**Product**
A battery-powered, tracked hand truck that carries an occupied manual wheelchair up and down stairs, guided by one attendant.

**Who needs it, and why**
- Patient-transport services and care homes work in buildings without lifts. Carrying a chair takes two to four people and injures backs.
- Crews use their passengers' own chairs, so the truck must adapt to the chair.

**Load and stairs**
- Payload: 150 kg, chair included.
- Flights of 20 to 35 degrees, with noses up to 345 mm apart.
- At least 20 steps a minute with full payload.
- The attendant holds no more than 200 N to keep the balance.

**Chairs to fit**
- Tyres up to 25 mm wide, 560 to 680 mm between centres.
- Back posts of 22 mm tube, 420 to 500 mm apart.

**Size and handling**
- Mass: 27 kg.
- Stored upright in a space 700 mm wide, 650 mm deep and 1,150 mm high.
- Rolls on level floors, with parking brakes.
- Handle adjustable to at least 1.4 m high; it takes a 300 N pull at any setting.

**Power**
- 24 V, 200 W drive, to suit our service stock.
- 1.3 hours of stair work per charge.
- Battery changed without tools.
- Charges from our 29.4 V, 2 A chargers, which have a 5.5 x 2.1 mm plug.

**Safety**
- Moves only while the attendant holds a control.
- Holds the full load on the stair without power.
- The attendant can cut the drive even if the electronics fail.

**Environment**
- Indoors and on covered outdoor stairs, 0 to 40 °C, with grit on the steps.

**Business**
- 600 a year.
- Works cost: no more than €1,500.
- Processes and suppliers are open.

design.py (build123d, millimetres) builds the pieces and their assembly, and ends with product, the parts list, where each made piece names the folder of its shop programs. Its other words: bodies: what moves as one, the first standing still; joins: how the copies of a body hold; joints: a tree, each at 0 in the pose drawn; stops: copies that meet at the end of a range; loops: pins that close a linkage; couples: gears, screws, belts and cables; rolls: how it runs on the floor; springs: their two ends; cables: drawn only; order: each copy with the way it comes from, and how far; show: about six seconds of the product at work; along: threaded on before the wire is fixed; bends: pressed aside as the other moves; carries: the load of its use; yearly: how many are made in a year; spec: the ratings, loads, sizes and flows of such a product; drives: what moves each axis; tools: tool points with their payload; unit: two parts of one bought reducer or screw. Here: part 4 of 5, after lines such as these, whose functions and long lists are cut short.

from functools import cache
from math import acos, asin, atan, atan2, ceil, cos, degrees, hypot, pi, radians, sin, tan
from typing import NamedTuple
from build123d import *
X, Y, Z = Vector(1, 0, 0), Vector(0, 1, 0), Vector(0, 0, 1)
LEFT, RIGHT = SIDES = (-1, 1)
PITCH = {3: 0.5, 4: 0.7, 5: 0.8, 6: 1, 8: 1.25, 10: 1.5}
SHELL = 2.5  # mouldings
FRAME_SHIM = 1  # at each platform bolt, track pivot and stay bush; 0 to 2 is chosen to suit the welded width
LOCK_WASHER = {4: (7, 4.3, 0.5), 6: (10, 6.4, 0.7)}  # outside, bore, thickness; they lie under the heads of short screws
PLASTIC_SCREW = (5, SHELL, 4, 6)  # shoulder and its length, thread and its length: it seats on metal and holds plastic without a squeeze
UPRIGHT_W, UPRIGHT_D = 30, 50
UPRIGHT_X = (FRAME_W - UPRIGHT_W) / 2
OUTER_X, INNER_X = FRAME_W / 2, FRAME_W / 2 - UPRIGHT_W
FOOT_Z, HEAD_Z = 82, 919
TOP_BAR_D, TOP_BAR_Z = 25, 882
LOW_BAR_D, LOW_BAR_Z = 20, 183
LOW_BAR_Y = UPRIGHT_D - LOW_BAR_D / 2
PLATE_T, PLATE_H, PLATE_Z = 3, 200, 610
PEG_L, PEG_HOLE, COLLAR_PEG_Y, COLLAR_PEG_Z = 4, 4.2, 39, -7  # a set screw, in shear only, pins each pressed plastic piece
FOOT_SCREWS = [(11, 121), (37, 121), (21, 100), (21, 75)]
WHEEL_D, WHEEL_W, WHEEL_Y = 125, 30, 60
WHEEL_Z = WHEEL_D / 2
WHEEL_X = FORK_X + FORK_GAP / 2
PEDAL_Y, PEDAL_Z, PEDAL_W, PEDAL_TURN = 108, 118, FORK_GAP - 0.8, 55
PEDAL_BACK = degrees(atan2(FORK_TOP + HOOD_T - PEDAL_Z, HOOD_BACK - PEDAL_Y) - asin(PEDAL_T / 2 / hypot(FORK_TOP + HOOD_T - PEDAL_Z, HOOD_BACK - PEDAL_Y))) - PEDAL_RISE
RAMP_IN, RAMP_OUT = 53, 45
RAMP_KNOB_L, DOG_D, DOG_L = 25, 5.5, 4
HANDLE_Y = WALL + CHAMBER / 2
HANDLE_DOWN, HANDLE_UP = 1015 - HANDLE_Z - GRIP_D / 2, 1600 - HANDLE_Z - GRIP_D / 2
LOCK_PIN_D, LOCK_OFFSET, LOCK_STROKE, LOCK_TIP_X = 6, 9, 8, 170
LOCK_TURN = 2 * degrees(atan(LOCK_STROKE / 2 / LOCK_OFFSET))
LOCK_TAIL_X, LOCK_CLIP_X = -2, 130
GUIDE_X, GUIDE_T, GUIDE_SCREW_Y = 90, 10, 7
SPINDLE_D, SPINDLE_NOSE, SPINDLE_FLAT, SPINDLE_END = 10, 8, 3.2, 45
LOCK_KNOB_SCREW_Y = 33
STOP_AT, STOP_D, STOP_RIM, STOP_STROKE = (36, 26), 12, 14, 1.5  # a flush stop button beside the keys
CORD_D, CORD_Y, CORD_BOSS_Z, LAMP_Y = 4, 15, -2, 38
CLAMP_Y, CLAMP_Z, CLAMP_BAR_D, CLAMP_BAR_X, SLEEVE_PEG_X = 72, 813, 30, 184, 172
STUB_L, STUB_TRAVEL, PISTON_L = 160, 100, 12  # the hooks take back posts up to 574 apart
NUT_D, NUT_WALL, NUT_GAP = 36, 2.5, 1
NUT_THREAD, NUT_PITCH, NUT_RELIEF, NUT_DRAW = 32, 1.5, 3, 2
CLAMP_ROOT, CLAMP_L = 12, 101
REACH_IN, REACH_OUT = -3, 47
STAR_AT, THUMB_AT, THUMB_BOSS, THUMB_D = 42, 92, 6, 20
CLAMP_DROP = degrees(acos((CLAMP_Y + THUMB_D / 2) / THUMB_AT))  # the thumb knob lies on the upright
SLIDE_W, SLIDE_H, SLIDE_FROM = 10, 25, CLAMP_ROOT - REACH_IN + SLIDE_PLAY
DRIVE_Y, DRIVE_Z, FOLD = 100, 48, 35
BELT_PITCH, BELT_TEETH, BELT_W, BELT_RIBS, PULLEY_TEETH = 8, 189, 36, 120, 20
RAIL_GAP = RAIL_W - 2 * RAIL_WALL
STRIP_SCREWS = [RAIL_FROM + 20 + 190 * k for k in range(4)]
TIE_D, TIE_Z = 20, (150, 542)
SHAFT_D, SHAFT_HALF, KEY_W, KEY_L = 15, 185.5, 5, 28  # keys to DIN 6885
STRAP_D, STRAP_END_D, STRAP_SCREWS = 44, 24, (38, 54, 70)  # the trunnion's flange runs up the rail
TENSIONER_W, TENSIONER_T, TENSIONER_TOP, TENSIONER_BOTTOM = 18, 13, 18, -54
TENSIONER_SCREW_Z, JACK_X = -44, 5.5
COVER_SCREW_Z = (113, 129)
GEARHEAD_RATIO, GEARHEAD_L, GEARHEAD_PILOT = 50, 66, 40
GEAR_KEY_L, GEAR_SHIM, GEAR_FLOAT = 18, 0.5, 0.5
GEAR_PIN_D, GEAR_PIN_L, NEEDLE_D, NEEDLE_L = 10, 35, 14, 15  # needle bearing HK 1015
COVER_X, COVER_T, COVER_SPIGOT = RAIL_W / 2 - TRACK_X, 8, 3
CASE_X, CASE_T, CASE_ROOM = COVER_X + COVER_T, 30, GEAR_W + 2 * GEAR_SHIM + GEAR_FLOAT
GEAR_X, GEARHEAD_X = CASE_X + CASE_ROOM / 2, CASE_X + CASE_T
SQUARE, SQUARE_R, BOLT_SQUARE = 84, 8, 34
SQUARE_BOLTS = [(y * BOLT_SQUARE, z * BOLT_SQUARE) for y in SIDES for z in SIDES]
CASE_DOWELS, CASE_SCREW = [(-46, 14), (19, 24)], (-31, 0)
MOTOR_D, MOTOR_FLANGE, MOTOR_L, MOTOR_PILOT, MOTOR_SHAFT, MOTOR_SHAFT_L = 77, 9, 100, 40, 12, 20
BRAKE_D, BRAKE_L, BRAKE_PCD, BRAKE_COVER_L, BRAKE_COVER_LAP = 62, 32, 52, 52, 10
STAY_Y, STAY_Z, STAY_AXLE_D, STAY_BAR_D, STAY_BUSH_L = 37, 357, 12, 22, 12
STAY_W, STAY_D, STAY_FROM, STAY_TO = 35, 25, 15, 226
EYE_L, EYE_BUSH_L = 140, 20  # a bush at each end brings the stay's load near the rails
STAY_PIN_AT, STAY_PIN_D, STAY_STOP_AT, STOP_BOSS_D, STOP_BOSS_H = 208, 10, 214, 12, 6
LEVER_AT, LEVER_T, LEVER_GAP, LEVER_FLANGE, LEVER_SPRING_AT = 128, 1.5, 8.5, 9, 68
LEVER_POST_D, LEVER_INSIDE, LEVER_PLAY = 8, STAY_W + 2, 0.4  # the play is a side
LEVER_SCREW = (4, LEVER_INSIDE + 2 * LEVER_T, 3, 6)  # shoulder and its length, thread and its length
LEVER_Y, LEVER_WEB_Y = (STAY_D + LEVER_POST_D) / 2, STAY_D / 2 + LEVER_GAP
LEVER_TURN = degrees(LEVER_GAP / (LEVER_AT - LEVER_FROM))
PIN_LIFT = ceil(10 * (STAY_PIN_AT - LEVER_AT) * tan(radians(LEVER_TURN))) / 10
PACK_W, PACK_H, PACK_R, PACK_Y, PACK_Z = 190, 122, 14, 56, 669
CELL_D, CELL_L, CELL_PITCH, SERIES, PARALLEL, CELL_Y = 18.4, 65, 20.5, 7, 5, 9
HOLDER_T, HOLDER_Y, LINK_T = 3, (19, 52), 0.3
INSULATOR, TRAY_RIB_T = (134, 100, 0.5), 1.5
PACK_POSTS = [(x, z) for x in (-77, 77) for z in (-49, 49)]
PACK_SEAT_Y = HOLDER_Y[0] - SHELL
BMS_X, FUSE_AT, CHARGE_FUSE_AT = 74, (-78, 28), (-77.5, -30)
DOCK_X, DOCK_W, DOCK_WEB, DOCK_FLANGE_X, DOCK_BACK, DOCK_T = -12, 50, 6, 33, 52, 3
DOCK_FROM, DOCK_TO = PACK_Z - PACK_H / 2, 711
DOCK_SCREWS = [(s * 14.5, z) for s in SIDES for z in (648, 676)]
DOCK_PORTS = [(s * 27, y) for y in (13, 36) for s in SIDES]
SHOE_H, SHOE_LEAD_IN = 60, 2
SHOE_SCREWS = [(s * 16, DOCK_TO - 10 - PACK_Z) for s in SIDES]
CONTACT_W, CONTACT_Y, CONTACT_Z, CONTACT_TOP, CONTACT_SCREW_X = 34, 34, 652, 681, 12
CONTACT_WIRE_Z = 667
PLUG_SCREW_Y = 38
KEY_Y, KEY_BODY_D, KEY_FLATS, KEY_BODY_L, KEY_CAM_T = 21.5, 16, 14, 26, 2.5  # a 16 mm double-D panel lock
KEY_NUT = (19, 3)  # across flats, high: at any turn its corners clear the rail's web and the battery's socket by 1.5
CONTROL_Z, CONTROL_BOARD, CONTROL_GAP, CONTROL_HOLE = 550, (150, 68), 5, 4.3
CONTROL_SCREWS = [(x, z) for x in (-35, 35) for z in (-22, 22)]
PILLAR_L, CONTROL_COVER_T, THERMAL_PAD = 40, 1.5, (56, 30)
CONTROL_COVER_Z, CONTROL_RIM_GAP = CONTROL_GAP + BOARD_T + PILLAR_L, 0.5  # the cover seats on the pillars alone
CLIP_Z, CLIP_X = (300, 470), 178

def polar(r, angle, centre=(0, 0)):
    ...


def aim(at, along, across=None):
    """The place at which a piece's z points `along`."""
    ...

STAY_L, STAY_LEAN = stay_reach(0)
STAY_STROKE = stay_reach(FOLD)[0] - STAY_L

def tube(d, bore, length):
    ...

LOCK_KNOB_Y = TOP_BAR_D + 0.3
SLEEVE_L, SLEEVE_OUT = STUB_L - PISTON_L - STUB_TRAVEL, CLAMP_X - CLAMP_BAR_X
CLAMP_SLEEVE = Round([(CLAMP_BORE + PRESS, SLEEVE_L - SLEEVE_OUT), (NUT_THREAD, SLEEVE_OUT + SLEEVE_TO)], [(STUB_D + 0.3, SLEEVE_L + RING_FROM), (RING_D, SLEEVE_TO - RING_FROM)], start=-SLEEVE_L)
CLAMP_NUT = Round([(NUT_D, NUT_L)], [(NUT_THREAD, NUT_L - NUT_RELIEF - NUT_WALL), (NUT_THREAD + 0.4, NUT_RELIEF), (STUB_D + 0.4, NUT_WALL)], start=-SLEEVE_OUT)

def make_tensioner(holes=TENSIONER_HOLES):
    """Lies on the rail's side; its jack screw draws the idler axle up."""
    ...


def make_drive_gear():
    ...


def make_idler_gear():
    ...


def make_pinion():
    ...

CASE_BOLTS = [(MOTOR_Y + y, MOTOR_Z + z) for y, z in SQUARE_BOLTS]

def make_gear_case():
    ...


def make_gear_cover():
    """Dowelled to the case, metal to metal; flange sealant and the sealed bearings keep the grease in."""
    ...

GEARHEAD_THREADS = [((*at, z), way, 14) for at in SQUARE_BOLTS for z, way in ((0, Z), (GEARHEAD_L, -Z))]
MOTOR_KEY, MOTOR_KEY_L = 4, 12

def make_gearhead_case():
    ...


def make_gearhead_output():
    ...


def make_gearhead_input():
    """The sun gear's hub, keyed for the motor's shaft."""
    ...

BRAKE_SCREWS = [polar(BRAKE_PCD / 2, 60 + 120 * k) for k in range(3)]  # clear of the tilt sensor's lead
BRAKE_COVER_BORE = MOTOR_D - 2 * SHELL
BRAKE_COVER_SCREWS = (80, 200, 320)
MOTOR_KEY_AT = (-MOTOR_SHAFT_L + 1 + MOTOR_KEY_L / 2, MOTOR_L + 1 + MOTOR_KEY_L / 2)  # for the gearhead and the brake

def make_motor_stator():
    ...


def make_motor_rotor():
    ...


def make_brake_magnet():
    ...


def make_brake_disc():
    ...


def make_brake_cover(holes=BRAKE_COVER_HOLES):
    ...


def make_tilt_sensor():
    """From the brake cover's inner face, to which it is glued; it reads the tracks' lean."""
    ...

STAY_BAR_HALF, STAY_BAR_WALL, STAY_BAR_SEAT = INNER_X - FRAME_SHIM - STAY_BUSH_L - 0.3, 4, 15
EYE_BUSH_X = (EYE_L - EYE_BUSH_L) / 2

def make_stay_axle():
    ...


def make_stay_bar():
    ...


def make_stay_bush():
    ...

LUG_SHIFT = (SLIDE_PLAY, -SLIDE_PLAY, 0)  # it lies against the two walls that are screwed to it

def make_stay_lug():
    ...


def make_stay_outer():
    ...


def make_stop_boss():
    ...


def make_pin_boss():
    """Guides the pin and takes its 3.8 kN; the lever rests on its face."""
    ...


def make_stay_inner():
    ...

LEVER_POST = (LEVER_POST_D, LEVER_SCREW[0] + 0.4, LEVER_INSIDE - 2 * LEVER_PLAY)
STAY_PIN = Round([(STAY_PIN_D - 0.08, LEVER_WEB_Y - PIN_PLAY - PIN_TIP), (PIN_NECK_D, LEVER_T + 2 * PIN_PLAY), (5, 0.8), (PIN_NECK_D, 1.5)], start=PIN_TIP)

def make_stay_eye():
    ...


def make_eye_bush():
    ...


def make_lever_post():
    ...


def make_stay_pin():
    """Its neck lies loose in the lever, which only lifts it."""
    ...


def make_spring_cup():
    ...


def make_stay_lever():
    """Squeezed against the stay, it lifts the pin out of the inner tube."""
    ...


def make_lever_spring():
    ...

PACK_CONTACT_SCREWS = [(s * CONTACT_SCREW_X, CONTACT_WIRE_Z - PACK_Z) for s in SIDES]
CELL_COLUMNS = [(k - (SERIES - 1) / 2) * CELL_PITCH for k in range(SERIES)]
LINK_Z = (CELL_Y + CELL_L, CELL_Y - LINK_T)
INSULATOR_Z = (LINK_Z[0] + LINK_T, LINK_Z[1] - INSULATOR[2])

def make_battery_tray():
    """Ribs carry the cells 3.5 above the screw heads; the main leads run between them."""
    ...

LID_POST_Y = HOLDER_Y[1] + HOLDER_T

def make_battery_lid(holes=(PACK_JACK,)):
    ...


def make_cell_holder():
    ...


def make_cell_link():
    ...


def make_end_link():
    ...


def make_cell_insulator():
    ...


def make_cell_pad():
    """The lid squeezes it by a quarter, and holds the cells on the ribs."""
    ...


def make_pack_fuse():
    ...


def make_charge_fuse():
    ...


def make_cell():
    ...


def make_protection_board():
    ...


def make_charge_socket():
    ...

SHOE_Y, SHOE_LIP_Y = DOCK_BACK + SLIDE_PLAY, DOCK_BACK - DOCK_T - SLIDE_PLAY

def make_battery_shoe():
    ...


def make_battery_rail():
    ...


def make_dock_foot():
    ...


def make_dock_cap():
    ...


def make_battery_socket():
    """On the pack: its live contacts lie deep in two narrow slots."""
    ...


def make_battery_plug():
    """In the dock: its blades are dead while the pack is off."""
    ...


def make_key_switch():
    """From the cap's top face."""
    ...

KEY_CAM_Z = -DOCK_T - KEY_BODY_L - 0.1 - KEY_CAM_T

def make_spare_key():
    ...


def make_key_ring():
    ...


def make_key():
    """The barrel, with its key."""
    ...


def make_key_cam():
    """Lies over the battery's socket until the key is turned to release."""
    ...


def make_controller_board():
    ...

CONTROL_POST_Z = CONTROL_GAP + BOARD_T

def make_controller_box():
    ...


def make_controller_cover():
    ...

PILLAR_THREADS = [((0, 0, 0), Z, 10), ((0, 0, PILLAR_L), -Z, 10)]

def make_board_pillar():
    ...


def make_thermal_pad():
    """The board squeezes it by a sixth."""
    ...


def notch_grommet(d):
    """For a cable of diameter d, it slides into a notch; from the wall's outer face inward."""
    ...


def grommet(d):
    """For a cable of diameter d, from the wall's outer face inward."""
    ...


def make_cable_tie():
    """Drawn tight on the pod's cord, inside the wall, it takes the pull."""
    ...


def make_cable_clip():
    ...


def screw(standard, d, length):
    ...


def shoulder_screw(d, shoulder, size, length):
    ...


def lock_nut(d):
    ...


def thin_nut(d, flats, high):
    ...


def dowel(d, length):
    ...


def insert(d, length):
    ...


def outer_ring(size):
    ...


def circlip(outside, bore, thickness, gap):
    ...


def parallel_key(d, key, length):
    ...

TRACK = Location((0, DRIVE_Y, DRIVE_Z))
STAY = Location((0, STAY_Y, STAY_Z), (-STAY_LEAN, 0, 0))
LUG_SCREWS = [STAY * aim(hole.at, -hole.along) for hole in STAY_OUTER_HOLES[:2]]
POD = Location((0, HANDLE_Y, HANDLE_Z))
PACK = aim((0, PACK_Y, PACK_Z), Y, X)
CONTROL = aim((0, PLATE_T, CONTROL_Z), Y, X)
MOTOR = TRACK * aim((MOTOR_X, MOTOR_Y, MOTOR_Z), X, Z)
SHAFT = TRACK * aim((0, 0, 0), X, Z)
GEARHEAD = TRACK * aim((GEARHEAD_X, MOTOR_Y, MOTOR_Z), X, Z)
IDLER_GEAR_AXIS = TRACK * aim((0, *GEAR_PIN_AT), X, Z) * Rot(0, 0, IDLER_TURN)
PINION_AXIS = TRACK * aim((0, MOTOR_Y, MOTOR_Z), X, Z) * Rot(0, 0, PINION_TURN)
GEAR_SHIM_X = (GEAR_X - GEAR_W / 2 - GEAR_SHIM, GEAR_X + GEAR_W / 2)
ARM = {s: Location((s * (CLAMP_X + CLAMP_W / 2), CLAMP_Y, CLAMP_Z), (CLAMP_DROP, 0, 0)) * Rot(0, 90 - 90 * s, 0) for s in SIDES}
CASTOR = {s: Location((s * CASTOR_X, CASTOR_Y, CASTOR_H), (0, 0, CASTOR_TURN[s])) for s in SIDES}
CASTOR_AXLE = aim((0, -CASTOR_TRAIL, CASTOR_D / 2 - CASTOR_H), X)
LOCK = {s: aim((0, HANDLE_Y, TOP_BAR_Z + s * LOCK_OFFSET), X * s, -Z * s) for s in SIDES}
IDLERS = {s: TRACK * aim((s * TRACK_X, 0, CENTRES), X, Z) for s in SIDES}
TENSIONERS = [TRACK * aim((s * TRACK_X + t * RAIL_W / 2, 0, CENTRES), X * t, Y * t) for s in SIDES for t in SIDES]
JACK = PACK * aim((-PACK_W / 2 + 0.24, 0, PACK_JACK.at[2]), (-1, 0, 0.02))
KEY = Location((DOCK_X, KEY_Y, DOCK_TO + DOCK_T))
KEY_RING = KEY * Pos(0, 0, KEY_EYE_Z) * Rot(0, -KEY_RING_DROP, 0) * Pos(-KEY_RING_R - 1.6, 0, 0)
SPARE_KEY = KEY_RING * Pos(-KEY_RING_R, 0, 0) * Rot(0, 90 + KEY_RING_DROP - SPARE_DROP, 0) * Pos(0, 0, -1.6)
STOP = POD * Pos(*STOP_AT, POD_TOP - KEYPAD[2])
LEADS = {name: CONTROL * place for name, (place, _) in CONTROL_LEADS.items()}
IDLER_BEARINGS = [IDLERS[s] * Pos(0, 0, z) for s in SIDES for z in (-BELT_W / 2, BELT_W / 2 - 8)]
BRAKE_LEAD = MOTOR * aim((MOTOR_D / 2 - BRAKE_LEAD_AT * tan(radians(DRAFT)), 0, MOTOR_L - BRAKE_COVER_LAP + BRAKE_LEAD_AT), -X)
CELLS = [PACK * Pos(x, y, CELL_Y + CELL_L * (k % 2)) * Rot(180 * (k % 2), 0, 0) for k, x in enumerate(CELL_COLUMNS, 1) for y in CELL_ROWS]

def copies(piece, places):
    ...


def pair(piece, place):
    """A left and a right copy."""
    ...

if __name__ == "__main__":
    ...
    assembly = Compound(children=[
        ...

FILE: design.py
        *copies(outer_ring("6001"), IDLER_BEARINGS),  # Idler bearing outer
        *copies(tube(18, 12.05, 1), [IDLERS[s] * Pos(0, 0, z) for s in SIDES for z in (-RAIL_GAP / 2, BELT_W / 2)]),  # Idler shim
        *copies(make_tensioner(), TENSIONERS),  # Tensioner
        *copies(screw("ISO4762", 5, 12), [place * Pos(0, TENSIONER_SCREW_Z, 4) for place in TENSIONERS]),  # Tensioner screw
        *copies(screw("ISO7380", 5, 25), [place * aim((0, TENSIONER_TOP - 0.02, JACK_X), Y) for place in TENSIONERS]),  # Jack screw

        TRACK * Pos(CASE_X, 0, 0) * make_gear_case(),  # Gear case-1
        TRACK * Pos(COVER_X, 0, 0) * make_gear_cover(),  # Gear cover-1
        *copies(screw("ISO10642", 6, 50), [TRACK * aim((COVER_X + 0.1, y, z), -X) for y, z in CASE_BOLTS]),  # Case bolt
        TRACK * aim((COVER_X + 0.1, *CASE_SCREW), -X) * screw("ISO10642", 5, 16),  # Case screw-1
        *copies(dowel(4, 12), [TRACK * aim((CASE_X - 5, y, z), X) for y, z in CASE_DOWELS]),  # Case dowel
        *copies(screw("ISO4762", 6, 16), [TRACK * aim((COVER_X + COVER_T, 0, z), X) for z in COVER_SCREW_Z]),  # Gearbox screw
        SHAFT * Pos(0, 0, GEAR_X) * make_drive_gear(),  # Drive gear-1
        IDLER_GEAR_AXIS * Pos(0, 0, GEAR_X) * make_idler_gear(),  # Idler gear-1
        PINION_AXIS * Pos(0, 0, GEAR_X) * make_pinion(),  # Pinion-1
        *copies(parallel_key(SHAFT_D, KEY_W, GEAR_KEY_L), [place * Pos(0, 0, GEAR_X) for place in (SHAFT, PINION_AXIS)]),  # Gear key
        *copies(tube(21, 15.05, GEAR_SHIM), [*(SHAFT * Pos(0, 0, x) for x in GEAR_SHIM_X), PINION_AXIS * Pos(0, 0, GEAR_SHIM_X[0])]),  # Gear shim
        IDLER_GEAR_AXIS * Pos(0, 0, GEARHEAD_X - GEAR_PIN_L) * dowel(GEAR_PIN_D, GEAR_PIN_L),  # Gear pin-1
        IDLER_GEAR_AXIS * Pos(0, 0, GEAR_X - NEEDLE_L / 2) * tube(NEEDLE_D, GEAR_PIN_D + 0.03, NEEDLE_L),  # Needle bearing-1
        *copies(tube(16, GEAR_PIN_D + 0.05, GEAR_SHIM), [IDLER_GEAR_AXIS * Pos(0, 0, x) for x in (CASE_X, CASE_X + CASE_ROOM - GEAR_SHIM)]),  # Thrust washer
        GEARHEAD * make_gearhead_case(),  # Gearhead case-1
        PINION_AXIS * Pos(0, 0, GEARHEAD_X) * make_gearhead_output(),  # Gearhead output-1
        GEARHEAD * make_gearhead_input(),  # Gearhead input-1
        MOTOR * make_motor_stator(),  # Motor stator-1
        MOTOR * make_motor_rotor(),  # Motor rotor-1
        *copies(parallel_key(MOTOR_SHAFT, MOTOR_KEY, MOTOR_KEY_L), [MOTOR * Pos(0, 0, at) for at in MOTOR_KEY_AT]),  # Motor key
        *copies(screw("ISO4762", 6, 20), [MOTOR * Pos(*at, MOTOR_FLANGE) for at in SQUARE_BOLTS]),  # Motor screw
        MOTOR * Pos(0, 0, MOTOR_L) * make_brake_magnet(),  # Brake magnet-1
        MOTOR * Pos(0, 0, MOTOR_L) * make_brake_disc(),  # Brake disc-1
        *copies(screw("ISO4762", 4, 40), [MOTOR * Pos(*at, MOTOR_L + BRAKE_L) for at in BRAKE_SCREWS]),  # Brake screw
        MOTOR * Pos(0, 0, MOTOR_L - BRAKE_COVER_LAP) * make_brake_cover(),  # Brake cover-1
        MOTOR * Pos(0, 0, MOTOR_L - BRAKE_COVER_LAP + BRAKE_COVER_L - SHELL) * make_tilt_sensor(),  # Tilt sensor-1
        *copies(screw("ISO7045", 3, 8), [MOTOR * aim((*polar(MOTOR_D / 2, turn), MOTOR_L - BRAKE_COVER_LAP + 5), (*polar(1, turn), 0)) for turn in BRAKE_COVER_SCREWS]),  # Brake cover screw

        STAY * make_stay_axle(),  # Stay axle-1
        *pair(tube(16, 8.4, 1.6), lambda s: STAY * aim((s * OUTER_X, 0, 0), X * s)),  # Axle washer
        *pair(screw("ISO7380", 8, 16), lambda s: STAY * aim((s * (OUTER_X + 1.6), 0, 0), X * s)),  # Axle screw
        STAY * make_stay_bar(),  # Stay bar-1
        *pair(make_stay_bush(), lambda s: STAY * aim((s * STAY_BAR_HALF, 0, 0), X * s)),  # Stay bush
        *pair(tube(18, STAY_AXLE_D + 0.05, FRAME_SHIM), lambda s: STAY * aim((s * INNER_X, 0, 0), -X * s)),  # Stay shim
        STAY * Pos(*LUG_SHIFT) * make_stay_lug(),  # Stay lug-1
        STAY * make_stay_outer(),  # Stay outer-1
        *copies(tube(*LOCK_WASHER[6]), LUG_SCREWS),  # Lug lock washer
        *copies(screw("ISO7380", 6, 8), [place * Pos(0, 0, LOCK_WASHER[6][2]) for place in LUG_SCREWS]),  # Lug screw
        STAY * aim((0, -STAY_D / 2, STAY_STOP_AT), -Y) * make_stop_boss(),  # Stop boss-1
        STAY * aim((0, -STAY_D / 2 - STOP_BOSS_H, STAY_STOP_AT), -Y) * screw("ISO7380", 5, 12),  # Stay stop-1
        STAY * make_stay_inner(),  # Stay inner-1
        STAY * aim((-EYE_L / 2, 0, STAY_L), X, Z) * make_stay_eye(),  # Stay eye-1
        *pair(make_eye_bush(), lambda s: STAY * aim((s * EYE_BUSH_X, 0, STAY_L), X, Z)),  # Eye bush
        *pair(screw("ISO4026", 4, PEG_L), lambda s: STAY * Pos(s * EYE_BUSH_X, 0, STAY_L + TIE_D / 2 + 0.3 + PEG_L)),  # Eye peg
        STAY * aim((-LEVER_POST[2] / 2, LEVER_Y, LEVER_AT), X) * make_lever_post(),  # Lever post-1
        STAY * make_stay_lever(),  # Stay lever-1
        STAY * aim((0, STAY_D / 2, STAY_PIN_AT), Y) * make_pin_boss(),  # Pin boss-1
        STAY * aim((0, 0, STAY_PIN_AT), Y) * make_stay_pin(),  # Stay pin-1
        STAY * aim((0, STAY_PIN.step(2)[1], STAY_PIN_AT), Y, -Z) * circlip(11, 5, 0.7, 4.1),  # Pin clip-1
        STAY * aim((0, LEVER_WEB_Y, LEVER_SPRING_AT), Y) * make_spring_cup(),  # Spring cup-1
        STAY * aim((0, STAY_D / 2, LEVER_SPRING_AT), Y) * make_lever_spring(),  # Lever spring-1
        STAY * aim((LEVER_INSIDE / 2 + LEVER_T, LEVER_Y, LEVER_AT), X) * shoulder_screw(*LEVER_SCREW),  # Lever screw-1
        STAY * aim((-LEVER_INSIDE / 2 - LEVER_T, LEVER_Y, LEVER_AT), -X) * lock_nut(LEVER_SCREW[2]),  # Lever nut-1

        Location((DOCK_X, 0, DOCK_FROM)) * make_battery_rail(),  # Battery rail-1
        *copies(tube(*LOCK_WASHER[4]), [aim((DOCK_X + x, 0, z), -Y) for x, z in DOCK_SCREWS]),  # Dock lock washer
        *copies(screw("ISO7380", 4, 10), [aim((DOCK_X + x, -LOCK_WASHER[4][2], z), -Y) for x, z in DOCK_SCREWS]),  # Dock screw
        Location((DOCK_X, 0, DOCK_FROM - DOCK_T)) * make_dock_foot(),  # Dock foot-1
        *copies(screw("ISO7380", 4, 10), [aim((DOCK_X + x, y, DOCK_FROM - DOCK_T), -Z) for x, y in DOCK_PORTS + [(s * CONTACT_SCREW_X, PLUG_SCREW_Y) for s in SIDES]]),  # Dock foot screw
        Location((DOCK_X, 0, 0)) * make_battery_plug(),  # Battery plug-1
        Location((DOCK_X, 0, DOCK_TO)) * make_dock_cap(),  # Dock cap-1
        *copies(screw("ISO7380", 4, 10), [Pos(DOCK_X + x, y, DOCK_TO + DOCK_T) for x, y in DOCK_PORTS[:2]]),  # Dock cap screw
        KEY * make_key_switch(),  # Key switch-1
        KEY * make_key(),  # Key-1
        KEY_RING * make_key_ring(),  # Key ring-1
        SPARE_KEY * make_spare_key(),  # Spare key-1
        KEY * Pos(0, 0, KEY_CAM_Z) * make_key_cam(),  # Key cam-1
        KEY * aim((0, 0, KEY_CAM_Z), -Z) * tube(12, 4.3, 1),  # Key cam washer-1
        KEY * aim((0, 0, KEY_CAM_Z - 1), -Z) * screw("ISO7380", 4, 8),  # Key cam screw-1
        KEY * Pos(0, 0, -DOCK_T - KEY_NUT[1]) * thin_nut(KEY_BODY_D, *KEY_NUT),  # Key switch nut-1
        PACK * make_battery_tray(),  # Battery tray-1
        PACK * make_battery_lid(),  # Battery lid-1
        *copies(insert(4, 6), [PACK * aim((*at, LID_POST_Y), -Z) for at in PACK_POSTS]),  # Battery insert
        *copies(screw("ISO7380", 4, 45), [PACK * aim((*at, PACK_SEAT_Y), -Z) for at in PACK_POSTS]),  # Battery screw
        *copies(tube(8, 4.3, HOLDER_Y[1] - HOLDER_Y[0] - HOLDER_T), [PACK * Pos(*at, HOLDER_Y[0] + HOLDER_T) for at in PACK_POSTS]),  # Holder spacer
        *copies(make_cell_holder(), [PACK * Pos(0, 0, z) for z in HOLDER_Y]),  # Cell holder
        *copies(make_cell(), CELLS),  # Cell
        *copies(make_cell_link(), [PACK * Pos(x + CELL_PITCH / 2, 0, LINK_Z[k % 2]) for k, x in enumerate(CELL_COLUMNS[:-1])]),  # Cell link
        *copies(make_end_link(), [PACK * Pos(CELL_COLUMNS[0], 0, LINK_Z[1]), PACK * Pos(CELL_COLUMNS[-1], 0, LINK_Z[0])]),  # End link
        *copies(make_cell_insulator(), [PACK * Pos(0, 0, z) for z in INSULATOR_Z]),  # Cell insulator
        PACK * Pos(0, 0, INSULATOR_Z[0] + INSULATOR[2]) * make_cell_pad(),  # Cell pad-1
        PACK * Pos(*FUSE_AT, HOLDER_Y[0] + HOLDER_T) * make_pack_fuse(),  # Pack fuse-1
        PACK * Pos(*CHARGE_FUSE_AT, HOLDER_Y[0] + HOLDER_T) * make_charge_fuse(),  # Charge fuse-1
        PACK * Pos(BMS_X, 0, HOLDER_Y[0] + HOLDER_T) * make_protection_board(),  # Protection board-1
        JACK * make_charge_socket(),  # Charge socket-1
        JACK * Pos(0, 0, -SHELL - 2.5) * thin_nut(8, 10, 2.5),  # Socket nut-1
        Location((DOCK_X, 0, PACK_Z)) * make_battery_shoe(),  # Battery shoe-1
        *copies(shoulder_screw(*PLASTIC_SCREW), [aim((DOCK_X + x, PACK_Y + SHELL, PACK_Z + z), Y) for x, z in SHOE_SCREWS]),  # Shoe screw

        Location((DOCK_X, 0, 0)) * make_battery_socket(),  # Battery socket-1
        *copies(screw("ISO7380", 4, 12), [aim((DOCK_X + x, PACK_Y + SHELL, PACK_Z + z), Y) for x, z in PACK_CONTACT_SCREWS]),  # Contact screw

        CONTROL * Pos(0, 0, CONTROL_GAP) * make_controller_board(),  # Controller board-1
        CONTROL * make_thermal_pad(),  # Thermal pad-1
        CONTROL * make_controller_box(),  # Controller box-1
        *copies(make_board_pillar(), [CONTROL * Pos(*at, CONTROL_POST_Z) for at in CONTROL_SCREWS]),  # Board pillar
        *copies(screw("ISO7380", 4, 16), [CONTROL * aim((*at, -PLATE_T), -Z) for at in CONTROL_SCREWS]),  # Controller screw
        CONTROL * Pos(0, 0, CONTROL_COVER_Z) * make_controller_cover(),  # Controller cover-1
        *copies(screw("ISO7380", 4, 8), [CONTROL * Pos(*at, CONTROL_COVER_Z + CONTROL_COVER_T) for at in CONTROL_SCREWS]),  # Cover screw
        *copies(notch_grommet(8), [LEADS["battery"], LEADS["motor"]]),  # Large grommet
        *copies(notch_grommet(4), [LEADS["key"], LEADS["pod"], LEADS["brake"]]),  # Small grommet
        BRAKE_LEAD * grommet(4),  # Brake grommet-1
        *copies(make_cable_tie(), [POD * Pos(0, CORD_Y, CORD_BOSS_Z), LEADS["pod"] * Pos(0, 0, SHELL + 1.5)]),  # Cable tie
        *copies(make_cable_clip(), [Pos(CLIP_X, UPRIGHT_D, z) for z in CLIP_Z]),  # Cable clip
        *copies(screw("ISO7045", 4.2, 9.5), [aim((CLIP_X, UPRIGHT_D + 2, z), Y) for z in CLIP_Z]),  # Clip screw
    ])


# ---------------------------------------------------------------- product

GREY, BLACK, RED, ANODISED = "#b4b4b8 paint", "#101012 paint", "#e03a32 paint", "#101012 anodised"
BLACK_PLASTIC, RED_PLASTIC, RUBBER = "#1c1c1e plastic", "#e03a32 plastic", "black rubber"
SECTION, BAR, SHEET = "aluminium 6063-T6", "aluminium 6061-T6", "aluminium 5052-H32"
STEEL, STRONG_STEEL, GEAR_STEEL = "mild steel S235", "structural steel S355", "case-hardening steel 16MnCr5"
STAINLESS, ACETAL = "stainless steel 304", "acetal (POM)"

MADE = [
    (BAR, GREY, "Upright left, Upright right, Upright strap, Top crossbar, Lower crossbar, Gusset left, Gusset right, Clamp bar, Knob boss, Clamp lug, Pin guide"),
    (SHEET, GREY, "Back plate, Lock cover"),
    (STEEL, BLACK, "Fork plate, Fork hood left, Fork hood right, Platform rail, Rail sleeve, Platform bar, Castor bar, Front arm, Stay outer, Stop boss, Pin boss, Stay eye, Lever post"),
    (STRONG_STEEL, BLACK, "Stay inner"),
    (STEEL, RED, "Stay lever, Spring cup"),
    (BAR, BLACK, "Rear arm"),
    (BAR, ANODISED, "Brake pedal, Clamp sleeve, Clamp nut, Clamp stub, Clamp slide, Track tie, Gear cover, Idler"),
    ("aluminium 7075-T6", ANODISED, "Stay tie, Handle"),
    (SECTION, ANODISED, "Track rail left, Track rail right, Battery rail, Battery shoe"),
    (SHEET, BLACK, "Dock foot, Dock cap, Controller cover"),
    (SHEET, RED, "Ramp cheek, Ramp rail left, Ramp rail right, Ramp floor"),
    (BAR, RED, "Clamp head, Clamp arm, Thumb boss, Clamp hook"),
    (BAR, "aluminium", "Gear case, Drive pulley, Idler spacer"),
    (STEEL, "zinc steel", "Foot spacer"),
    (STAINLESS, "stainless steel", "Washer plate, Lock pin, Lock cam, Lock spindle, Lock spring, Lever spring, Stay pin, Idler axle"),
    ("stainless spring steel 301", "stainless steel", "Brake leaf"),
    ("alloy steel 42CrMo4", "chrome", "Stay bar, Stay axle"),
    (STRONG_STEEL, "chrome", "Stay lug"),
    ("steel C45", "zinc steel", "Trunnion"),
    ("hardened shaft steel", "steel", "Drive shaft"),
    (GEAR_STEEL, "steel", "Drive gear, Idler gear, Pinion"),
    ("steel DC01", "nickel", "Cell link, End link"),
    (ACETAL, BLACK_PLASTIC, "Pivot bush, Stay bush, Eye bush"),
    ("HDPE", BLACK_PLASTIC, "Slide strip"),
    ("PA6", BLACK_PLASTIC, "Collar, Handle plug"),
    ("PA6-GF30", RED_PLASTIC, "Tensioner"),
    ("ABS", "#2a2a2e plastic", "Pod top, Pod bottom, Cell holder"),
    ("PC-ABS V0", BLACK_PLASTIC, "Battery tray, Battery lid, Controller box, Brake cover"),
    ("PC V0", BLACK_PLASTIC, "Cell insulator"),
    ("FR4", "green plastic", "Pod board, Controller board"),
]
STANDARD = {
    "ISO7380 M3x4": "Leaf screw",
    "ISO7380 M4x6": "Castor screw",
    "ISO7380 M4x8": "Spindle screw, Lock cover screw, Key cam screw, Cover screw",
    "ISO7380 M4x10": "Hook screw, Dock screw, Dock foot screw, Dock cap screw",
    "ISO7380 M4x12": "Contact screw",
    "ISO7380 M4x16": "Controller screw",
    "ISO7380 M4x25": "Handle stop",
    "ISO7380 M4x45": "Battery screw",
    "ISO7380 M5x12": "Stay stop",
    "ISO7380 M5x25": "Jack screw",
    "ISO7380 M5x35": "Tie screw",
    "ISO7380 M6x8": "Lug screw",
    "ISO7380 M6x16": "Ramp screw",
    "ISO7380 M6x45": "Pedal screw",
    "ISO7380 M8x16": "Axle screw",
    "ISO10642 M5x12": "Trunnion screw",
    "ISO10642 M5x16": "Case screw",
    "ISO10642 M6x40": "Foot screw",
    "ISO10642 M6x50": "Case bolt",
    "ISO4762 M4x40": "Brake screw",
    "ISO4762 M5x12": "Tensioner screw",
    "ISO4762 M6x16": "Gearbox screw",
    "ISO4762 M6x20": "Motor screw",
    "ISO7045 M3x8": "Brake cover screw",
    "ISO7045 M3x25": "Pod rear screw",
    "ISO7045 M3x35": "Pod tube screw",
    "ISO7045 M5x20": "Clamp screw",
    "TAPPING 2.2x6.5": "Pod board screw, Display screw",
    "TAPPING 4.2x9.5": "Clip screw",
    "ISO4026 M4x4": "Collar peg, Sleeve peg, Eye peg",
    "ISO4026 M4x6": "Knob set screw",
    "ISO4017 M8x35": "Platform bolt",
    "ISO4017 M10x55": "Wheel bolt",
    "ISO10511 M3": "Lever nut",
    "ISO7040 M8": "Platform nut",
    "DIN1587 M10": "Wheel nut",
    "ISO7089 M5": "Tie washer",
    "ISO7089 M8": "Axle washer",
    "DIN137 M6": "Pedal washer",
    "DIN6799 5": "Lock clip, Pin clip",
    "ISO2338 3x10": "Lock follower",
    "ISO2338 4x12": "Case dowel",
    "ISO2338 4x20": "Plug pin",
    "ISO2338 5x10": "Pedal stop",
    "INSERT M3x4": "Pod insert",
    "INSERT M4x6": "Battery insert",
    "JACK 5.5x2.1": "Charge socket",
    "LED 5": "Lamp",
    "BEARING 6902": "Shaft bearing inner, Shaft bearing outer",
    "BEARING 6001": "Idler bearing inner, Idler bearing outer",
}


def unit(name, material, finish, grams=None, **more):
    return {"bought": name, "material": material, "finish": finish, **({"grams": grams} if grams else {}), **more}


def thread(d, start, way, length, male=False, pitch=None):
    return {"male": male, "d": d, "pitch": pitch or PITCH[d], "from": list(start), "to": list(Vector(start) + Vector(way) * length)}


def stud(d, length):
    return [thread(d, (0, 0, 0), -Z, length, male=True)]


def shouldered(d, shoulder, size, length):
    return unit(f"low-head socket shoulder screw {d} x {shoulder:g}, M{size} x {length}", "steel", "zinc steel", threads=[thread(size, (0, 0, -shoulder), -Z, length, male=True)])


MOTOR_NAME = "brushless motor 24 V 200 W, 0.64 N m at 3000 rpm, three Hall sensors and a winding thermistor"
GEARHEAD_NAME = f"planetary gearbox {SQUARE} square, two stages, {GEARHEAD_RATIO}:1, 50 N m, shaft {SHAFT_D}"
STOP_NAME = "latching push-button switch 12 mm, normally closed, 36 V 2 A"
BRAKE_NAME = "spring-applied brake 24 V 12 W, 1 N m"
WHEEL_NAME = "solid rubber wheel 125 x 30 with ball bearings and sleeve"
CASTOR_NAME = "swivel plate castor 40 mm"
KEY_NAME = "key switch 16 mm, double-D body, with a square for a cam, 30 V 2 A"
UNITS = {
    "Motor stator": unit(MOTOR_NAME, "aluminium", "#26262a paint", 1500, threads=[
        *(thread(4, (*at, MOTOR_L), -Z, 10) for at in BRAKE_SCREWS),
        *(thread(3, (*polar(BRAKE_COVER_BORE / 2 - 0.3, turn), MOTOR_L - BRAKE_COVER_LAP + 5), (*polar(-1, turn), 0), 7) for turn in BRAKE_COVER_SCREWS),
    ]),
    "Motor rotor": unit(MOTOR_NAME, "steel", "steel", 550),
    "Gearhead case": unit(GEARHEAD_NAME, "aluminium", "#141416 paint", 800, threads=[thread(6, *hole) for hole in GEARHEAD_THREADS]),
    "Gearhead output": unit(GEARHEAD_NAME, "steel", "steel", 520),
    "Gearhead input": unit(GEARHEAD_NAME, "steel", "steel", 80),
    "Needle bearing": unit("needle bearing HK 1015, 10 x 14 x 15", "steel", "steel", 7),
    "Gear pin": unit("hardened and ground dowel pin ISO 8734 10 x 35", "hardened steel", "steel"),
    "Brake magnet": unit(BRAKE_NAME, "steel", "zinc steel", 450),
    "Brake disc": unit(BRAKE_NAME, "steel", "steel", 50),
    "Tilt sensor": unit("three-axis tilt sensor on a board 16 x 16, with lead", "FR4", "green plastic", 2),
    "Belt": unit("timing belt HTD 1512-8M-36 with a guide ridge and a ribbed rubber back", "rubber", RUBBER, 620),
    "Rear wheel": unit(WHEEL_NAME, "rubber", RUBBER, 300),
    "Wheel sleeve": unit(WHEEL_NAME, "steel", "zinc steel"),
    "Castor plate": unit(CASTOR_NAME, "steel", BLACK),
    "Castor fork": unit(CASTOR_NAME, "steel", BLACK),
    "Castor wheel": unit(CASTOR_NAME, "PA6", "#3a3a3c plastic"),
    "Grip": unit("foam grip tube 22 x 28 x 185", "foam", "#38383c plastic"),
    "Rail cap": unit("tube plug 15 x 40", "PP", BLACK_PLASTIC),
    "Rivet nut": unit("rivet nut M6, flush head", "steel", "zinc steel", threads=[thread(6, (0, 0, 0), Z, 12)]),
    "Wing screw": unit("low wing screw M6x16, wings 32 x 11", "steel", "zinc steel", threads=stud(6, 16)),
    "Lever screw": shouldered(*LEVER_SCREW),
    "Strip screw": shouldered(*PLASTIC_SCREW),
    "Shoe screw": shouldered(*PLASTIC_SCREW),
    "Lug lock washer": unit("serrated conical lock washer M6, 6.4 x 10 x 0.7", "spring steel", "zinc steel"),
    "Dock lock washer": unit("serrated conical lock washer M4, 4.3 x 7 x 0.5", "spring steel", "zinc steel"),
    "Ramp knob": unit("star knob 38 with dog-point stud M8x25", "PA6", BLACK_PLASTIC, 28, threads=stud(8, RAMP_KNOB_L - DOG_L)),
    "Star knob": unit("star knob 35 with stud M6x10", "PA6", BLACK_PLASTIC, 18, threads=stud(6, 10)),
    "Thumb knob": unit("thumb knob 20 with stud M8x10", "PA6", BLACK_PLASTIC, 12, threads=stud(8, 10)),
    "Lock knob": unit("lobed knob 48, bore 10, tapped for a set screw", "PA6", RED_PLASTIC, 30, threads=[thread(4, (SPINDLE_D / 2, 0, LOCK_KNOB_SCREW_Y - LOCK_KNOB_Y), X, 5)]),
    "Cam spacer": unit("nylon spacer 12 x 8.2 x 6", "PA6", "white plastic"),
    "Holder spacer": unit("nylon spacer 8 x 4.3 x 30", "PA6", "white plastic"),
    "Board pillar": unit("hexagon spacer M4 x 40, 7 across flats, tapped at both ends", "brass", "nickel", threads=[thread(4, *hole) for hole in PILLAR_THREADS]),
    "Friction ring": unit("compression ring 21 x 26 x 8, NBR 80 Shore A", "rubber NBR", RUBBER),
    "Ring washer": unit("shim washer DIN 988 22 x 30 x 0.5", "steel", "steel"),
    "Platform shim": unit("shim washer DIN 988 8 x 14 x 1", "steel", "zinc steel"),
    "Pivot shim": unit("shim washer DIN 988 30 x 42 x 1", "steel", "zinc steel"),
    "Stay shim": unit("shim washer DIN 988 12 x 18 x 1", "steel", "blackened steel"),
    "Spindle washer": unit("washer ISO 7093 M4", "steel", "zinc steel"),
    "Pulley shim": unit("shim washer DIN 988 15 x 21 x 1", "steel", "steel"),
    "Gear shim": unit("shim washer DIN 988 15 x 21 x 0.5", "steel", "steel"),
    "Thrust washer": unit("shim washer DIN 988 10 x 16 x 0.5", "steel", "steel"),
    "Idler shim": unit("shim washer DIN 988 12 x 18 x 1", "steel", "steel"),
    "Pulley key": unit("parallel key DIN 6885 5 x 5 x 28", "steel", "steel"),
    "Gear key": unit("parallel key DIN 6885 5 x 5 x 18", "steel", "steel"),
    "Motor key": unit("parallel key DIN 6885 4 x 4 x 12", "steel", "steel"),
    "Shaft clip": unit("circlip DIN 471 15 x 1", "spring steel", "blackened steel", flexible=True),
    "Keypad": unit("membrane keypad, three keys, 30 V 50 mA", "PET", "#2a2a2e plastic", 3),
    "Stop switch": unit(STOP_NAME, "PA6", BLACK_PLASTIC, 5, threads=[thread(STOP_D, (0, 0, 0), -Z, 10, male=True, pitch=0.75)]),
    "Stop button": unit(STOP_NAME, "PA6", RED_PLASTIC, 1),
    "Stop switch nut": unit("panel nut M12x0.75", "brass", "nickel", threads=[thread(STOP_D, (0, 0, 0), Z, 2.5, pitch=0.75)]),
    "Display": unit("LCD charge gauge 12 to 48 V, 0.1 W", "ABS", "#b8bcb4 plastic", 10),
    "Key switch": unit(KEY_NAME, "zinc", "chrome", 25, threads=[thread(KEY_BODY_D, (0, 0, 0), -Z, 12, male=True, pitch=1)]),
    "Key": unit(KEY_NAME, "brass", BLACK_PLASTIC, 20, threads=[thread(4, (0, 0, KEY_CAM_Z + 0.2), Z, 8.8)]),
    "Spare key": unit("key blank with a plastic head, cut to the key switch", "brass", BLACK_PLASTIC, 8),
    "Key ring": unit("split ring 18 x 1.2", "spring steel", "nickel"),
    "Key cam": unit("lock cam 20 mm, square 7", "steel", "zinc steel"),
    "Key cam washer": unit("washer ISO 7093 M4", "steel", "zinc steel"),
    "Key switch nut": unit("panel nut M16x1", "brass", "nickel", threads=[thread(KEY_BODY_D, (0, 0, 0), Z, KEY_NUT[1], pitch=1)]),
    "Socket nut": unit("panel nut M8x1", "brass", "nickel", threads=[thread(8, (0, 0, 0), Z, 2.5, pitch=1)]),
    "Cell": unit("lithium-ion cell 18650 in a steel can, 3.6 V 2.6 Ah", "steel", "nickel", 45),
    "Protection board": unit("battery protection board 7S 24 V 30 A with a 5 A charge terminal, balancer and thermistor", "FR4", "green plastic", 35),
    "Pack fuse": unit("blade fuse 32 V 30 A in a holder with leads", "PA6", BLACK_PLASTIC, 10),
    "Charge fuse": unit("mini blade fuse 32 V 5 A in a holder with leads", "PA6", BLACK_PLASTIC, 6),
    "Cell pad": unit("self-adhesive foam pad 100 x 80 x 9", "foam", BLACK_PLASTIC),
    "Battery socket": unit("blade socket, two poles, 60 V 40 A", "PA6", BLACK_PLASTIC, 25, threads=[thread(4, (s * CONTACT_SCREW_X, SHOE_Y, CONTACT_WIRE_Z), -Y, 9) for s in SIDES]),
    "Battery plug": unit("blade plug, two poles, 60 V 40 A", "PA6", BLACK_PLASTIC, 45, threads=[thread(4, (s * CONTACT_SCREW_X, PLUG_SCREW_Y, DOCK_FROM), Z, 9) for s in SIDES]),
    "Thermal pad": unit("self-adhesive thermal gap pad 56 x 30 x 6, 6 W/m K", "silicone", "grey rubber"),
    "Large grommet": unit("split slide-in grommet 8 x 11", "rubber", RUBBER),
    "Small grommet": unit("split slide-in grommet 4 x 7", "rubber", RUBBER),
    "Brake grommet": unit("grommet 4 x 7", "rubber", RUBBER),
    "Cable tie": unit("cable tie 2.5 x 100, cut short", "PA6", BLACK_PLASTIC),
    "Cable clip": unit("P-clip 13 mm", "PA6", BLACK_PLASTIC),
}
PIECES = {
    **{name: {"folder": name.lower().replace(" ", "_"), "material": material, "finish": finish} for material, finish, names in MADE for name in names.split(", ")},
    **{name: {"bought": bought} for bought, names in STANDARD.items() for name in names.split(", ")},
    **UNITS,
}
PIECES["Ramp screw"]["finish"] = PIECES["Tensioner screw"]["finish"] = PIECES["Motor screw"]["finish"] = PIECES["Castor screw"]["finish"] = "blackened steel"
for name in ("Dock screw", "Controller screw", "Spindle screw", "Axle screw", "Lug screw", "Foot screw"):
    PIECES[name]["finish"] = "zinc steel"
PIECES["Brake leaf"]["flexible"] = True
PIECES["Clamp sleeve"]["threads"] = [thread(NUT_THREAD, (0, 0, -SLEEVE_OUT), Z, CLAMP_SLEEVE.outside[1][1], male=True, pitch=NUT_PITCH)]
PIECES["Clamp nut"]["threads"] = [thread(NUT_THREAD, (0, 0, -SLEEVE_OUT), Z, CLAMP_NUT.inside[0][1], pitch=NUT_PITCH)]

NUMBER = {LEFT: 1, RIGHT: 2}
HAND = {LEFT: "left", RIGHT: "right"}


def one(names):
    return [f"{name}-1" for name in names.split(", ")]


def many(name, count):
    return [f"{name}-{k + 1}" for k in range(count)]


def of(s, name, each=1):
    """The copy, or copies, of a piece on that side."""
    if "{}" in name:
        return name.format(HAND[s]) + "-1"
    return f"{name}-{NUMBER[s]}" if each == 1 else many(name, 2 * each)[(NUMBER[s] - 1) * each:NUMBER[s] * each]


def on(s, names):
    return [of(s, name) for name in names.split(", ")]


def both(names):
    return on(LEFT, names) + on(RIGHT, names)


def point(place, *at):
    return list((place * Pos(*at)).position)


def way(place, *along):
    return list(Vector(point(place, *along)) - place.position)


def for_sides(make):
    return [item for s in SIDES for item in make(s)]


BODIES = {
    "frame": one("Upright left, Upright right"),
    "tracks": [
        *one("Track rail left, Track rail right, Track tie, Stay tie, Gear case, Gear cover, Case screw, Gear pin, Gearhead case, Motor stator, Brake magnet, Brake cover, Brake grommet, Tilt sensor"),
        *both("Belt, Trunnion, Pivot shim, Idler axle, Idler spacer, Case dowel, Thrust washer, Gearbox screw"),
        *(copy for name in ("Slide strip", "Tie washer", "Tie screw", "Idler bearing inner", "Idler shim", "Tensioner", "Tensioner screw", "Jack screw", "Case bolt", "Motor screw") for copy in many(name, 4)),
        *many("Shaft bearing outer", 5), *many("Strip screw", 4 * len(STRIP_SCREWS)), *many("Trunnion screw", 2 * len(STRAP_SCREWS)), *many("Brake screw", 3), *many("Brake cover screw", 3),
    ],
    "drive shaft": [*one("Drive shaft, Drive gear, Gear key"), *both("Drive pulley, Pulley key, Shaft clip, Pulley shim, Gear shim"), *many("Shaft bearing inner", 4)],
    "idler gear": one("Idler gear, Needle bearing"),
    "pinion": [*one("Pinion, Gearhead output"), "Gear key-2", "Gear shim-3", "Shaft bearing inner-5"],
    "rotor": [*one("Gearhead input, Motor rotor, Brake disc"), *both("Motor key")],
    "stay": [*one("Stay bar, Stay lug, Stay outer, Stop boss, Pin boss, Stay stop, Lever post, Lever spring"), *both("Stay bush, Lug lock washer, Lug screw")],
    "stay inner": [*one("Stay inner, Stay eye"), *both("Eye bush, Eye peg")],
    "stay lever": one("Stay lever, Spring cup, Lever screw, Lever nut"),
    "stay pin": one("Stay pin, Pin clip"),
    "handle": [
        *one("Handle, Pod top, Pod bottom, Pod board, Keypad, Stop switch, Stop switch nut, Display, Lamp, Cable tie"), *both("Grip, Handle plug, Plug pin, Pod tube screw, Pod rear screw, Display screw"),
        *many("Pod insert", 4), *many("Pod board screw", 4),
    ],
    "stop button": one("Stop button"),
    "lock knob": one("Lock knob, Lock spindle, Lock cam, Cam spacer, Spindle washer, Spindle screw, Knob set screw"),
    "key": one("Key, Key ring, Spare key, Key cam, Key cam washer, Key cam screw"),
    "battery": [
        *one("Battery tray, Battery lid, Protection board, Pack fuse, Charge fuse, Cell pad, Charge socket, Socket nut, Battery shoe, Battery socket"),
        *both("Cell holder, End link, Cell insulator, Shoe screw, Contact screw"),
        *many("Cell", SERIES * PARALLEL), *many("Cell link", SERIES - 1), *many("Battery insert", 4), *many("Battery screw", 4), *many("Holder spacer", 4),
    ],
    **dict(for_sides(lambda s: [
        (f"{HAND[s]} idler", [of(s, "Idler"), *of(s, "Idler bearing outer", 2)]),
        (f"{HAND[s]} pin", on(s, "Lock pin, Lock follower, Lock clip")),
        (f"{HAND[s]} clamp", on(s, "Clamp stub, Clamp head, Clamp screw, Clamp arm, Thumb boss, Thumb knob")),
        (f"{HAND[s]} hook", on(s, "Clamp slide, Clamp hook, Hook screw, Star knob")),
        (f"{HAND[s]} ramp", [*on(s, "Ramp cheek, Ramp rail {}, Ramp floor, Front arm, Rear arm"), *of(s, "Washer plate", 2), *of(s, "Ramp screw", 4)]),
        (f"{HAND[s]} wheel", on(s, "Rear wheel")),
        (f"{HAND[s]} pedal", on(s, "Brake pedal")),
        (f"{HAND[s]} castor", on(s, "Castor fork")),
        (f"{HAND[s]} castor wheel", on(s, "Castor wheel")),
    ])),
}


def joined(how, first, *others):
    return [[first, other, how] for other in others]


# Frame, gussets, ramps and clamp arms are TIG welded, platform, forks and stay MIG welded; the cell links are spot welded.
# Screws without a lock nut go in with medium thread-locker, and the inserts are set in hot
JOINS = [
    *for_sides(lambda s: [
        *joined("weld", of(s, "Upright {}"), *one("Top crossbar, Lower crossbar, Back plate"), *on(s, "Clamp lug, Gusset {}, Upright strap")),
        *joined("weld", "Clamp bar-1", of(s, "Clamp lug")),
        *joined("weld", "Lower crossbar-1", of(s, "Knob boss")),
        *joined("weld", "Top crossbar-1", of(s, "Pin guide")),
        *joined("press", of(s, "Collar"), of(s, "Upright {}")),
        *joined("weld", of(s, "Fork plate"), of(s, "Fork hood {}")),
        *joined("press", of(s, "Fork plate"), *on(s, "Pivot bush, Pedal stop")),
        *joined("weld", of(s, "Platform rail"), of(s, "Rail sleeve"), *both("Platform bar"), "Castor bar-1"),
        *joined("press", of(s, "Platform rail"), *of(s, "Rail cap", 2)),
        *joined("crimp", of(s, "Platform rail"), of(s, "Rivet nut")),
        *joined("weld", of(s, "Ramp cheek"), *on(s, "Ramp floor, Ramp rail {}")),
        *joined("weld", of(s, "Ramp floor"), of(s, "Ramp rail {}")),
        *joined("press", "Handle-1", *on(s, "Grip, Plug pin")),
        *joined("press", of(s, "Lock pin"), of(s, "Lock follower")),
        *joined("snap", of(s, "Lock pin"), of(s, "Lock clip")),
        *joined("press", "Clamp bar-1", of(s, "Clamp sleeve")),
        *joined("weld", of(s, "Clamp arm"), *on(s, "Clamp head, Thumb boss")),
        *joined("press", of(s, "Trunnion"), of(s, "Shaft bearing outer")),
        *joined("press", of(s, "Idler"), *of(s, "Idler bearing outer", 2)),
        *joined("snap", "Drive shaft-1", of(s, "Shaft clip")),
        *joined("press", "Stay bar-1", of(s, "Stay bush")),
    ]),
    *joined("glue", "Drive shaft-1", *many("Shaft bearing inner", 4)),  # slip fits with retaining compound: no pressing force passes through balls or gears
    *joined("glue", "Gearhead output-1", "Shaft bearing inner-5"),
    *joined("press", "Gear cover-1", "Shaft bearing outer-3", "Shaft bearing outer-5"),
    *joined("press", "Gear case-1", "Shaft bearing outer-4", "Gear pin-1", *both("Case dowel")),
    *joined("press", "Idler gear-1", "Needle bearing-1"),
    *joined("press", "Motor rotor-1", "Brake disc-1"),
    *joined("weld", "Stay bar-1", "Stay lug-1"),
    *joined("weld", "Stay outer-1", "Lever post-1", "Stop boss-1", "Pin boss-1"),
    *joined("weld", "Stay inner-1", "Stay eye-1"),
    *joined("press", "Stay eye-1", *both("Eye bush")),
    *joined("weld", "Stay lever-1", "Spring cup-1"),
    *joined("snap", "Stay pin-1", "Pin clip-1"),
    *joined("press", "Pod top-1", *many("Pod insert", 4)),
    *joined("glue", "Pod top-1", "Keypad-1"),
    *joined("glue", "Pod bottom-1", "Lamp-1"),
    *joined("press", "Battery lid-1", *many("Battery insert", 4)),
    *joined("glue", "Cell holder-1", "Protection board-1", "Pack fuse-1", "Charge fuse-1", *many("Cell", SERIES * PARALLEL)),
    *(join for k in range(SERIES - 1) for join in joined("weld", f"Cell link-{k + 1}", *many("Cell", (k + 2) * PARALLEL)[k * PARALLEL:])),
    *joined("weld", "End link-1", *many("Cell", PARALLEL)),
    *joined("weld", "End link-2", *many("Cell", SERIES * PARALLEL)[-PARALLEL:]),
    *joined("glue", "Cell insulator-1", "Cell link-3", "Cell pad-1"),
    *joined("glue", "Cell insulator-2", "Cell link-4"),
    *joined("linked", "Key ring-1", "Key-1", "Spare key-1"),
    *joined("glue", "Back plate-1", "Thermal pad-1"),
    *joined("snap", "Brake cover-1", "Brake grommet-1"),
    *joined("glue", "Brake cover-1", "Tilt sensor-1"),
]


def joint(name, kind, parent, child, at, axis, limits=None, **more):
    return {"name": name, "type": kind, "on": parent, "moves": child, "at": list(at), "axis": list(axis), **({"range": limits} if limits else {}), **more}


JOINTS = [
    joint("track fold", "hinge", "frame", "tracks", TRACK.position, -X, [0, FOLD], after={"stay lever": LEVER_TURN}, holds_by=["Stay pin-1", "Stay inner-1"]),
    joint("track drive", "hinge", "tracks", "drive shaft", TRACK.position, X),
    joint("idler gear", "hinge", "tracks", "idler gear", point(IDLER_GEAR_AXIS, 0, 0, GEAR_X), X),
    joint("pinion", "hinge", "tracks", "pinion", GEARHEAD.position, X),
    joint("rotor", "hinge", "tracks", "rotor", MOTOR.position, X),
    joint("stay swing", "hinge", "frame", "stay", STAY.position, -X),  # it only follows the fold, through 55 degrees
    joint("stay slide", "slide", "stay", "stay inner", point(STAY, 0, 0, STAY_TO), way(STAY, 0, 0, 1), [0, STAY_STROKE]),
    joint("stay lever", "hinge", "stay", "stay lever", point(STAY, 0, LEVER_Y, LEVER_AT), -X, [0, LEVER_TURN]),
    joint("stay pin", "slide", "stay", "stay pin", point(STAY, 0, LEVER_Y, STAY_PIN_AT), way(STAY, 0, 1, 0), [0, PIN_LIFT]),
    joint("handle", "slide", "frame", "handle", (UPRIGHT_X, HANDLE_Y, HEAD_Z), Z, [HANDLE_DOWN, HANDLE_UP], after={"lock knob": LOCK_TURN}, holds_by=["Lock pin-1", "Handle-1"]),
    joint("stop button", "slide", "handle", "stop button", STOP.position, -Z, [0, STOP_STROKE], holds_by=["Stop button-1", "Stop switch-1"]),
    joint("lock knob", "hinge", "frame", "lock knob", (0, HANDLE_Y, TOP_BAR_Z), -Y, [0, LOCK_TURN]),
    joint("key", "hinge", "frame", "key", KEY.position, Z, [0, 90], holds_by=["Key-1", "Key switch-1"]),
    joint("battery", "slide", "frame", "battery", (DOCK_X, DOCK_BACK, PACK_Z), Z, [0, SHOE_H - 5], after={"key": 90}, holds_by="hand", lifts_off=True),  # 5 higher it is off its rail
    *for_sides(lambda s: [
        joint(f"{HAND[s]} idler", "hinge", "tracks", f"{HAND[s]} idler", IDLERS[s].position, X),
        joint(f"{HAND[s]} pin", "slide", "frame", f"{HAND[s]} pin", point(LOCK[s], 0, 0, GUIDE_X), -X * s, [0, LOCK_STROKE]),
        joint(f"{HAND[s]} clamp", "turn-slide", "frame", f"{HAND[s]} clamp", (s * CLAMP_BAR_X, CLAMP_Y, CLAMP_Z), X * s,
              {"slide": [-NUT_GAP, STUB_TRAVEL], "turn": sorted([0, -s * 2 * CLAMP_DROP])}, holds_by=on(s, "Friction ring, Clamp stub")),  # pulled out, it turns all round
        joint(f"{HAND[s]} hook", "slide", f"{HAND[s]} clamp", f"{HAND[s]} hook", point(ARM[s], 0, -THUMB_AT, 0), way(ARM[s], 0, -1, 0), [REACH_IN, REACH_OUT], holds_by=on(s, "Star knob, Clamp arm")),
        joint(f"{HAND[s]} ramp", "slide", "frame", f"{HAND[s]} ramp", (s * INNER_X, LOW_BAR_Y, LOW_BAR_Z), X * s, [-RAMP_IN, RAMP_OUT], holds_by=on(s, "Ramp knob, Rear arm")),
        joint(f"{HAND[s]} wheel", "hinge", "frame", f"{HAND[s]} wheel", (s * WHEEL_X, WHEEL_Y, WHEEL_Z), X),
        joint(f"{HAND[s]} pedal", "hinge", "frame", f"{HAND[s]} pedal", (s * WHEEL_X, PEDAL_Y, PEDAL_Z), -X, [-PEDAL_BACK, PEDAL_TURN], holds_by=on(s, "Pedal washer, Brake pedal")),
        joint(f"{HAND[s]} castor", "hinge", "frame", f"{HAND[s]} castor", CASTOR[s].position, Z),
        joint(f"{HAND[s]} castor wheel", "hinge", f"{HAND[s]} castor", f"{HAND[s]} castor wheel", (CASTOR[s] * CASTOR_AXLE).position, way(CASTOR[s], 1, 0, 0)),
    ]),
]


def put(what, side=None, travel=0, **more):
    return {"put": [what] if isinstance(what, str) else what, **({"from": list(side), "travel": travel} if side is not None else {}), **more}


def group(name, *steps):
    return {"group": name, "steps": list(steps)}


def rings(name, k):
    return [f"{name} bearing inner-{k}", f"{name} bearing outer-{k}"]


def foot(s):
    """Fork, wheel and brake of one side."""
    out, hand = X * s, HAND[s]
    return [
        put(of(s, "Foot spacer", len(FOOT_SCREWS)), out, 32),
        group(f"{hand} fork", put(of(s, "Fork plate")), put(of(s, "Fork hood {}"), Z, 90), put(of(s, "Brake leaf"), -Z, 110), put(of(s, "Leaf screw", 2), -Z, 110),
              put(of(s, "Brake pedal"), Y, 40), put(of(s, "Pedal washer"), Y, 25), put(of(s, "Pedal screw"), out, 48), put(on(s, "Pivot bush, Pedal stop"), -out, 15)),
        put(f"@{hand} fork", out, 20),
        put(of(s, "Foot screw", 4), -out, 42),
        put(on(s, "Rear wheel, Wheel sleeve"), -Z, 130),
        put(of(s, "Wheel bolt"), -out, 56),
        put(of(s, "Wheel nut"), out, 16),
    ]


def track_side(s):
    """A rail with its pulley goes on the drive shaft."""
    out, hand = X * s, HAND[s]
    return [
        put(of(s, "Shaft clip"), out, 48),
        put(of(s, "Pulley key"), Z, 6),
        put(on(s, "Track rail {}, Drive pulley"), out, 52),
        put(of(s, "Pulley shim"), out, 12),
        group(f"{hand} trunnion", put(of(s, "Trunnion")), put(rings("Shaft", NUMBER[s]), -out, 10)),
        put(f"@{hand} trunnion", out, 12),
        put(of(s, "Trunnion screw", len(STRAP_SCREWS)), out, 14),
        put(of(s, "Pivot shim"), out, 10),
    ]


def track_top(s):
    hand, k = HAND[s], 2 * NUMBER[s]
    return [
        put(of(s, "Tie washer", 2), -Y, 8),
        put(of(s, "Tie screw", 2), -Y, 42),
        put(of(s, "Slide strip", 2), Y, 10),
        put(of(s, "Strip screw", 2 * len(STRIP_SCREWS)), Y, 15),
        group(f"{hand} idler", put(of(s, "Idler")), put(rings("Idler", k - 1), -X, 10), put(of(s, "Idler spacer"), X, 32), put(rings("Idler", k), X, 10)),
        put(f"@{hand} idler", Z, 50),
        put(of(s, "Idler shim", 2), Z, 40),
        put(of(s, "Idler axle"), X * s, 62),
        put(of(s, "Belt"), in_place="wound"),  # endless: it is slipped over the rail's outer side while the idler is slack
        *(step for copy, out in ((k - 1, -X), (k, X)) for step in (put(f"Tensioner-{copy}", out, 14), put(f"Tensioner screw-{copy}", out, 24), put(f"Jack screw-{copy}", Z, 28))),
    ]


def clamp(s):
    out, hand, forward = X * s, HAND[s], Vector(way(ARM[s], 0, -1, 0))
    return [
        group(f"{hand} stub", put(of(s, "Clamp stub")), put(of(s, "Clamp sleeve"), out, STUB_L - PISTON_L + 6)),
        put(f"@{hand} stub", out, STUB_L - 10),
        put(of(s, "Sleeve peg"), Y, 6),
        *(put(copy, out, 22) for copy in on(s, "Friction ring, Ring washer, Clamp nut")),
        group(f"{hand} hook", put(of(s, "Clamp slide")), put(of(s, "Clamp hook"), forward, 14), put(of(s, "Hook screw"), -out, 12)),
        group(f"{hand} arm", put(of(s, "Clamp arm")), put(of(s, "Clamp head"), -forward, 5), put(of(s, "Thumb boss"), -out, 5), put(f"@{hand} hook", forward, CLAMP_L - SLIDE_FROM + 5),
              put(of(s, "Star knob"), out, 12), put(of(s, "Thumb knob"), -out, 12)),
        put(f"@{hand} arm", out, 60),
        put(of(s, "Clamp screw"), out, 22),
    ]


def ramp(s):
    out, hand = X * s, HAND[s]
    return [
        group(f"{hand} ramp", put(of(s, "Ramp cheek")), put(of(s, "Ramp floor"), out, 5), put(of(s, "Ramp rail {}"), out, 5), put(on(s, "Front arm, Rear arm"), -out, 5),
              put(of(s, "Washer plate", 2), out, 5), put(of(s, "Ramp screw", 4), out, 18)),
        put(f"@{hand} ramp", out, 190),
        put(of(s, "Ramp knob"), Z, 22),
    ]


def lock_pin(s):
    hand = HAND[s]
    return [
        put(of(s, "Lock spring"), -Z, 40),
        group(f"{hand} pin", put(of(s, "Lock pin")), put(of(s, "Lock follower"), -Y, 10)),
        put(f"@{hand} pin", path=[list(X * s * -(LOCK_TIP_X + LOCK_TAIL_X) / 2), [0, 0, -40]]),
        put(of(s, "Lock clip"), -Z, 40),
    ]


STAY_UP, STAY_BACK = Vector(way(STAY, 0, 0, 1)), Vector(way(STAY, 0, 1, 0))
ORDER = [
    put("Upright left-1"),
    group("top crossbar", put("Top crossbar-1"), put(both("Pin guide"), -Z, 42)),
    group("lower crossbar", put("Lower crossbar-1"), put(both("Knob boss"), Z, 5)),
    put("@top crossbar", X, 10),
    put("@lower crossbar", X, 10),
    put(one("Back plate, Clamp lug"), X, 10),
    put("Upright right-1", X, 10),
    put("Clamp lug-2", -X, 10),
    put("Clamp bar-1", Y, 20),
    *(put(of(s, "Gusset {}"), -X * s, 10) for s in SIDES),
    put(both("Upright strap"), Y, 10),

    put("Controller box-1", Y, 10),
    put("Thermal pad-1", Y, 50),
    put("Controller board-1", Y, 45),
    put(many("Board pillar", 4), Y, 45),
    put(many("Controller screw", 4), -Y, 18),
    group("dock", put("Battery rail-1"), put("Dock foot-1", -Z, 5), put("Battery plug-1", Y, 40), put(many("Dock foot screw", 6), -Z, 12)),
    put("@dock", Y, 10),

    put(many("Dock lock washer", 4), -Y, 5),
    put(many("Dock screw", 4), -Y, 12),
    put(both("Cable clip"), Y, 10),
    put(both("Clip screw"), Y, 10),

    group("gearhead", put(one("Gearhead case, Gearhead output, Gearhead input")), put("Gear key-2", way(PINION_AXIS, 1, 0, 0), 6)),
    group("idler gear", put("Idler gear-1"), put("Needle bearing-1", -X, 20)),
    group("gear shaft", put("Drive shaft-1"), put("Gear key-1", Z, 6), put("Drive gear-1", -X, 82), put("Gear shim-1", -X, 60), put("Gear shim-2", X, 296)),
    group("gear cover", put("Gear cover-1"), put(rings("Shaft", 3), X, 10), put(rings("Shaft", 5), X, 10)),
    group("brake cover", put("Brake cover-1"), put("Tilt sensor-1", -X, BRAKE_COVER_L)),
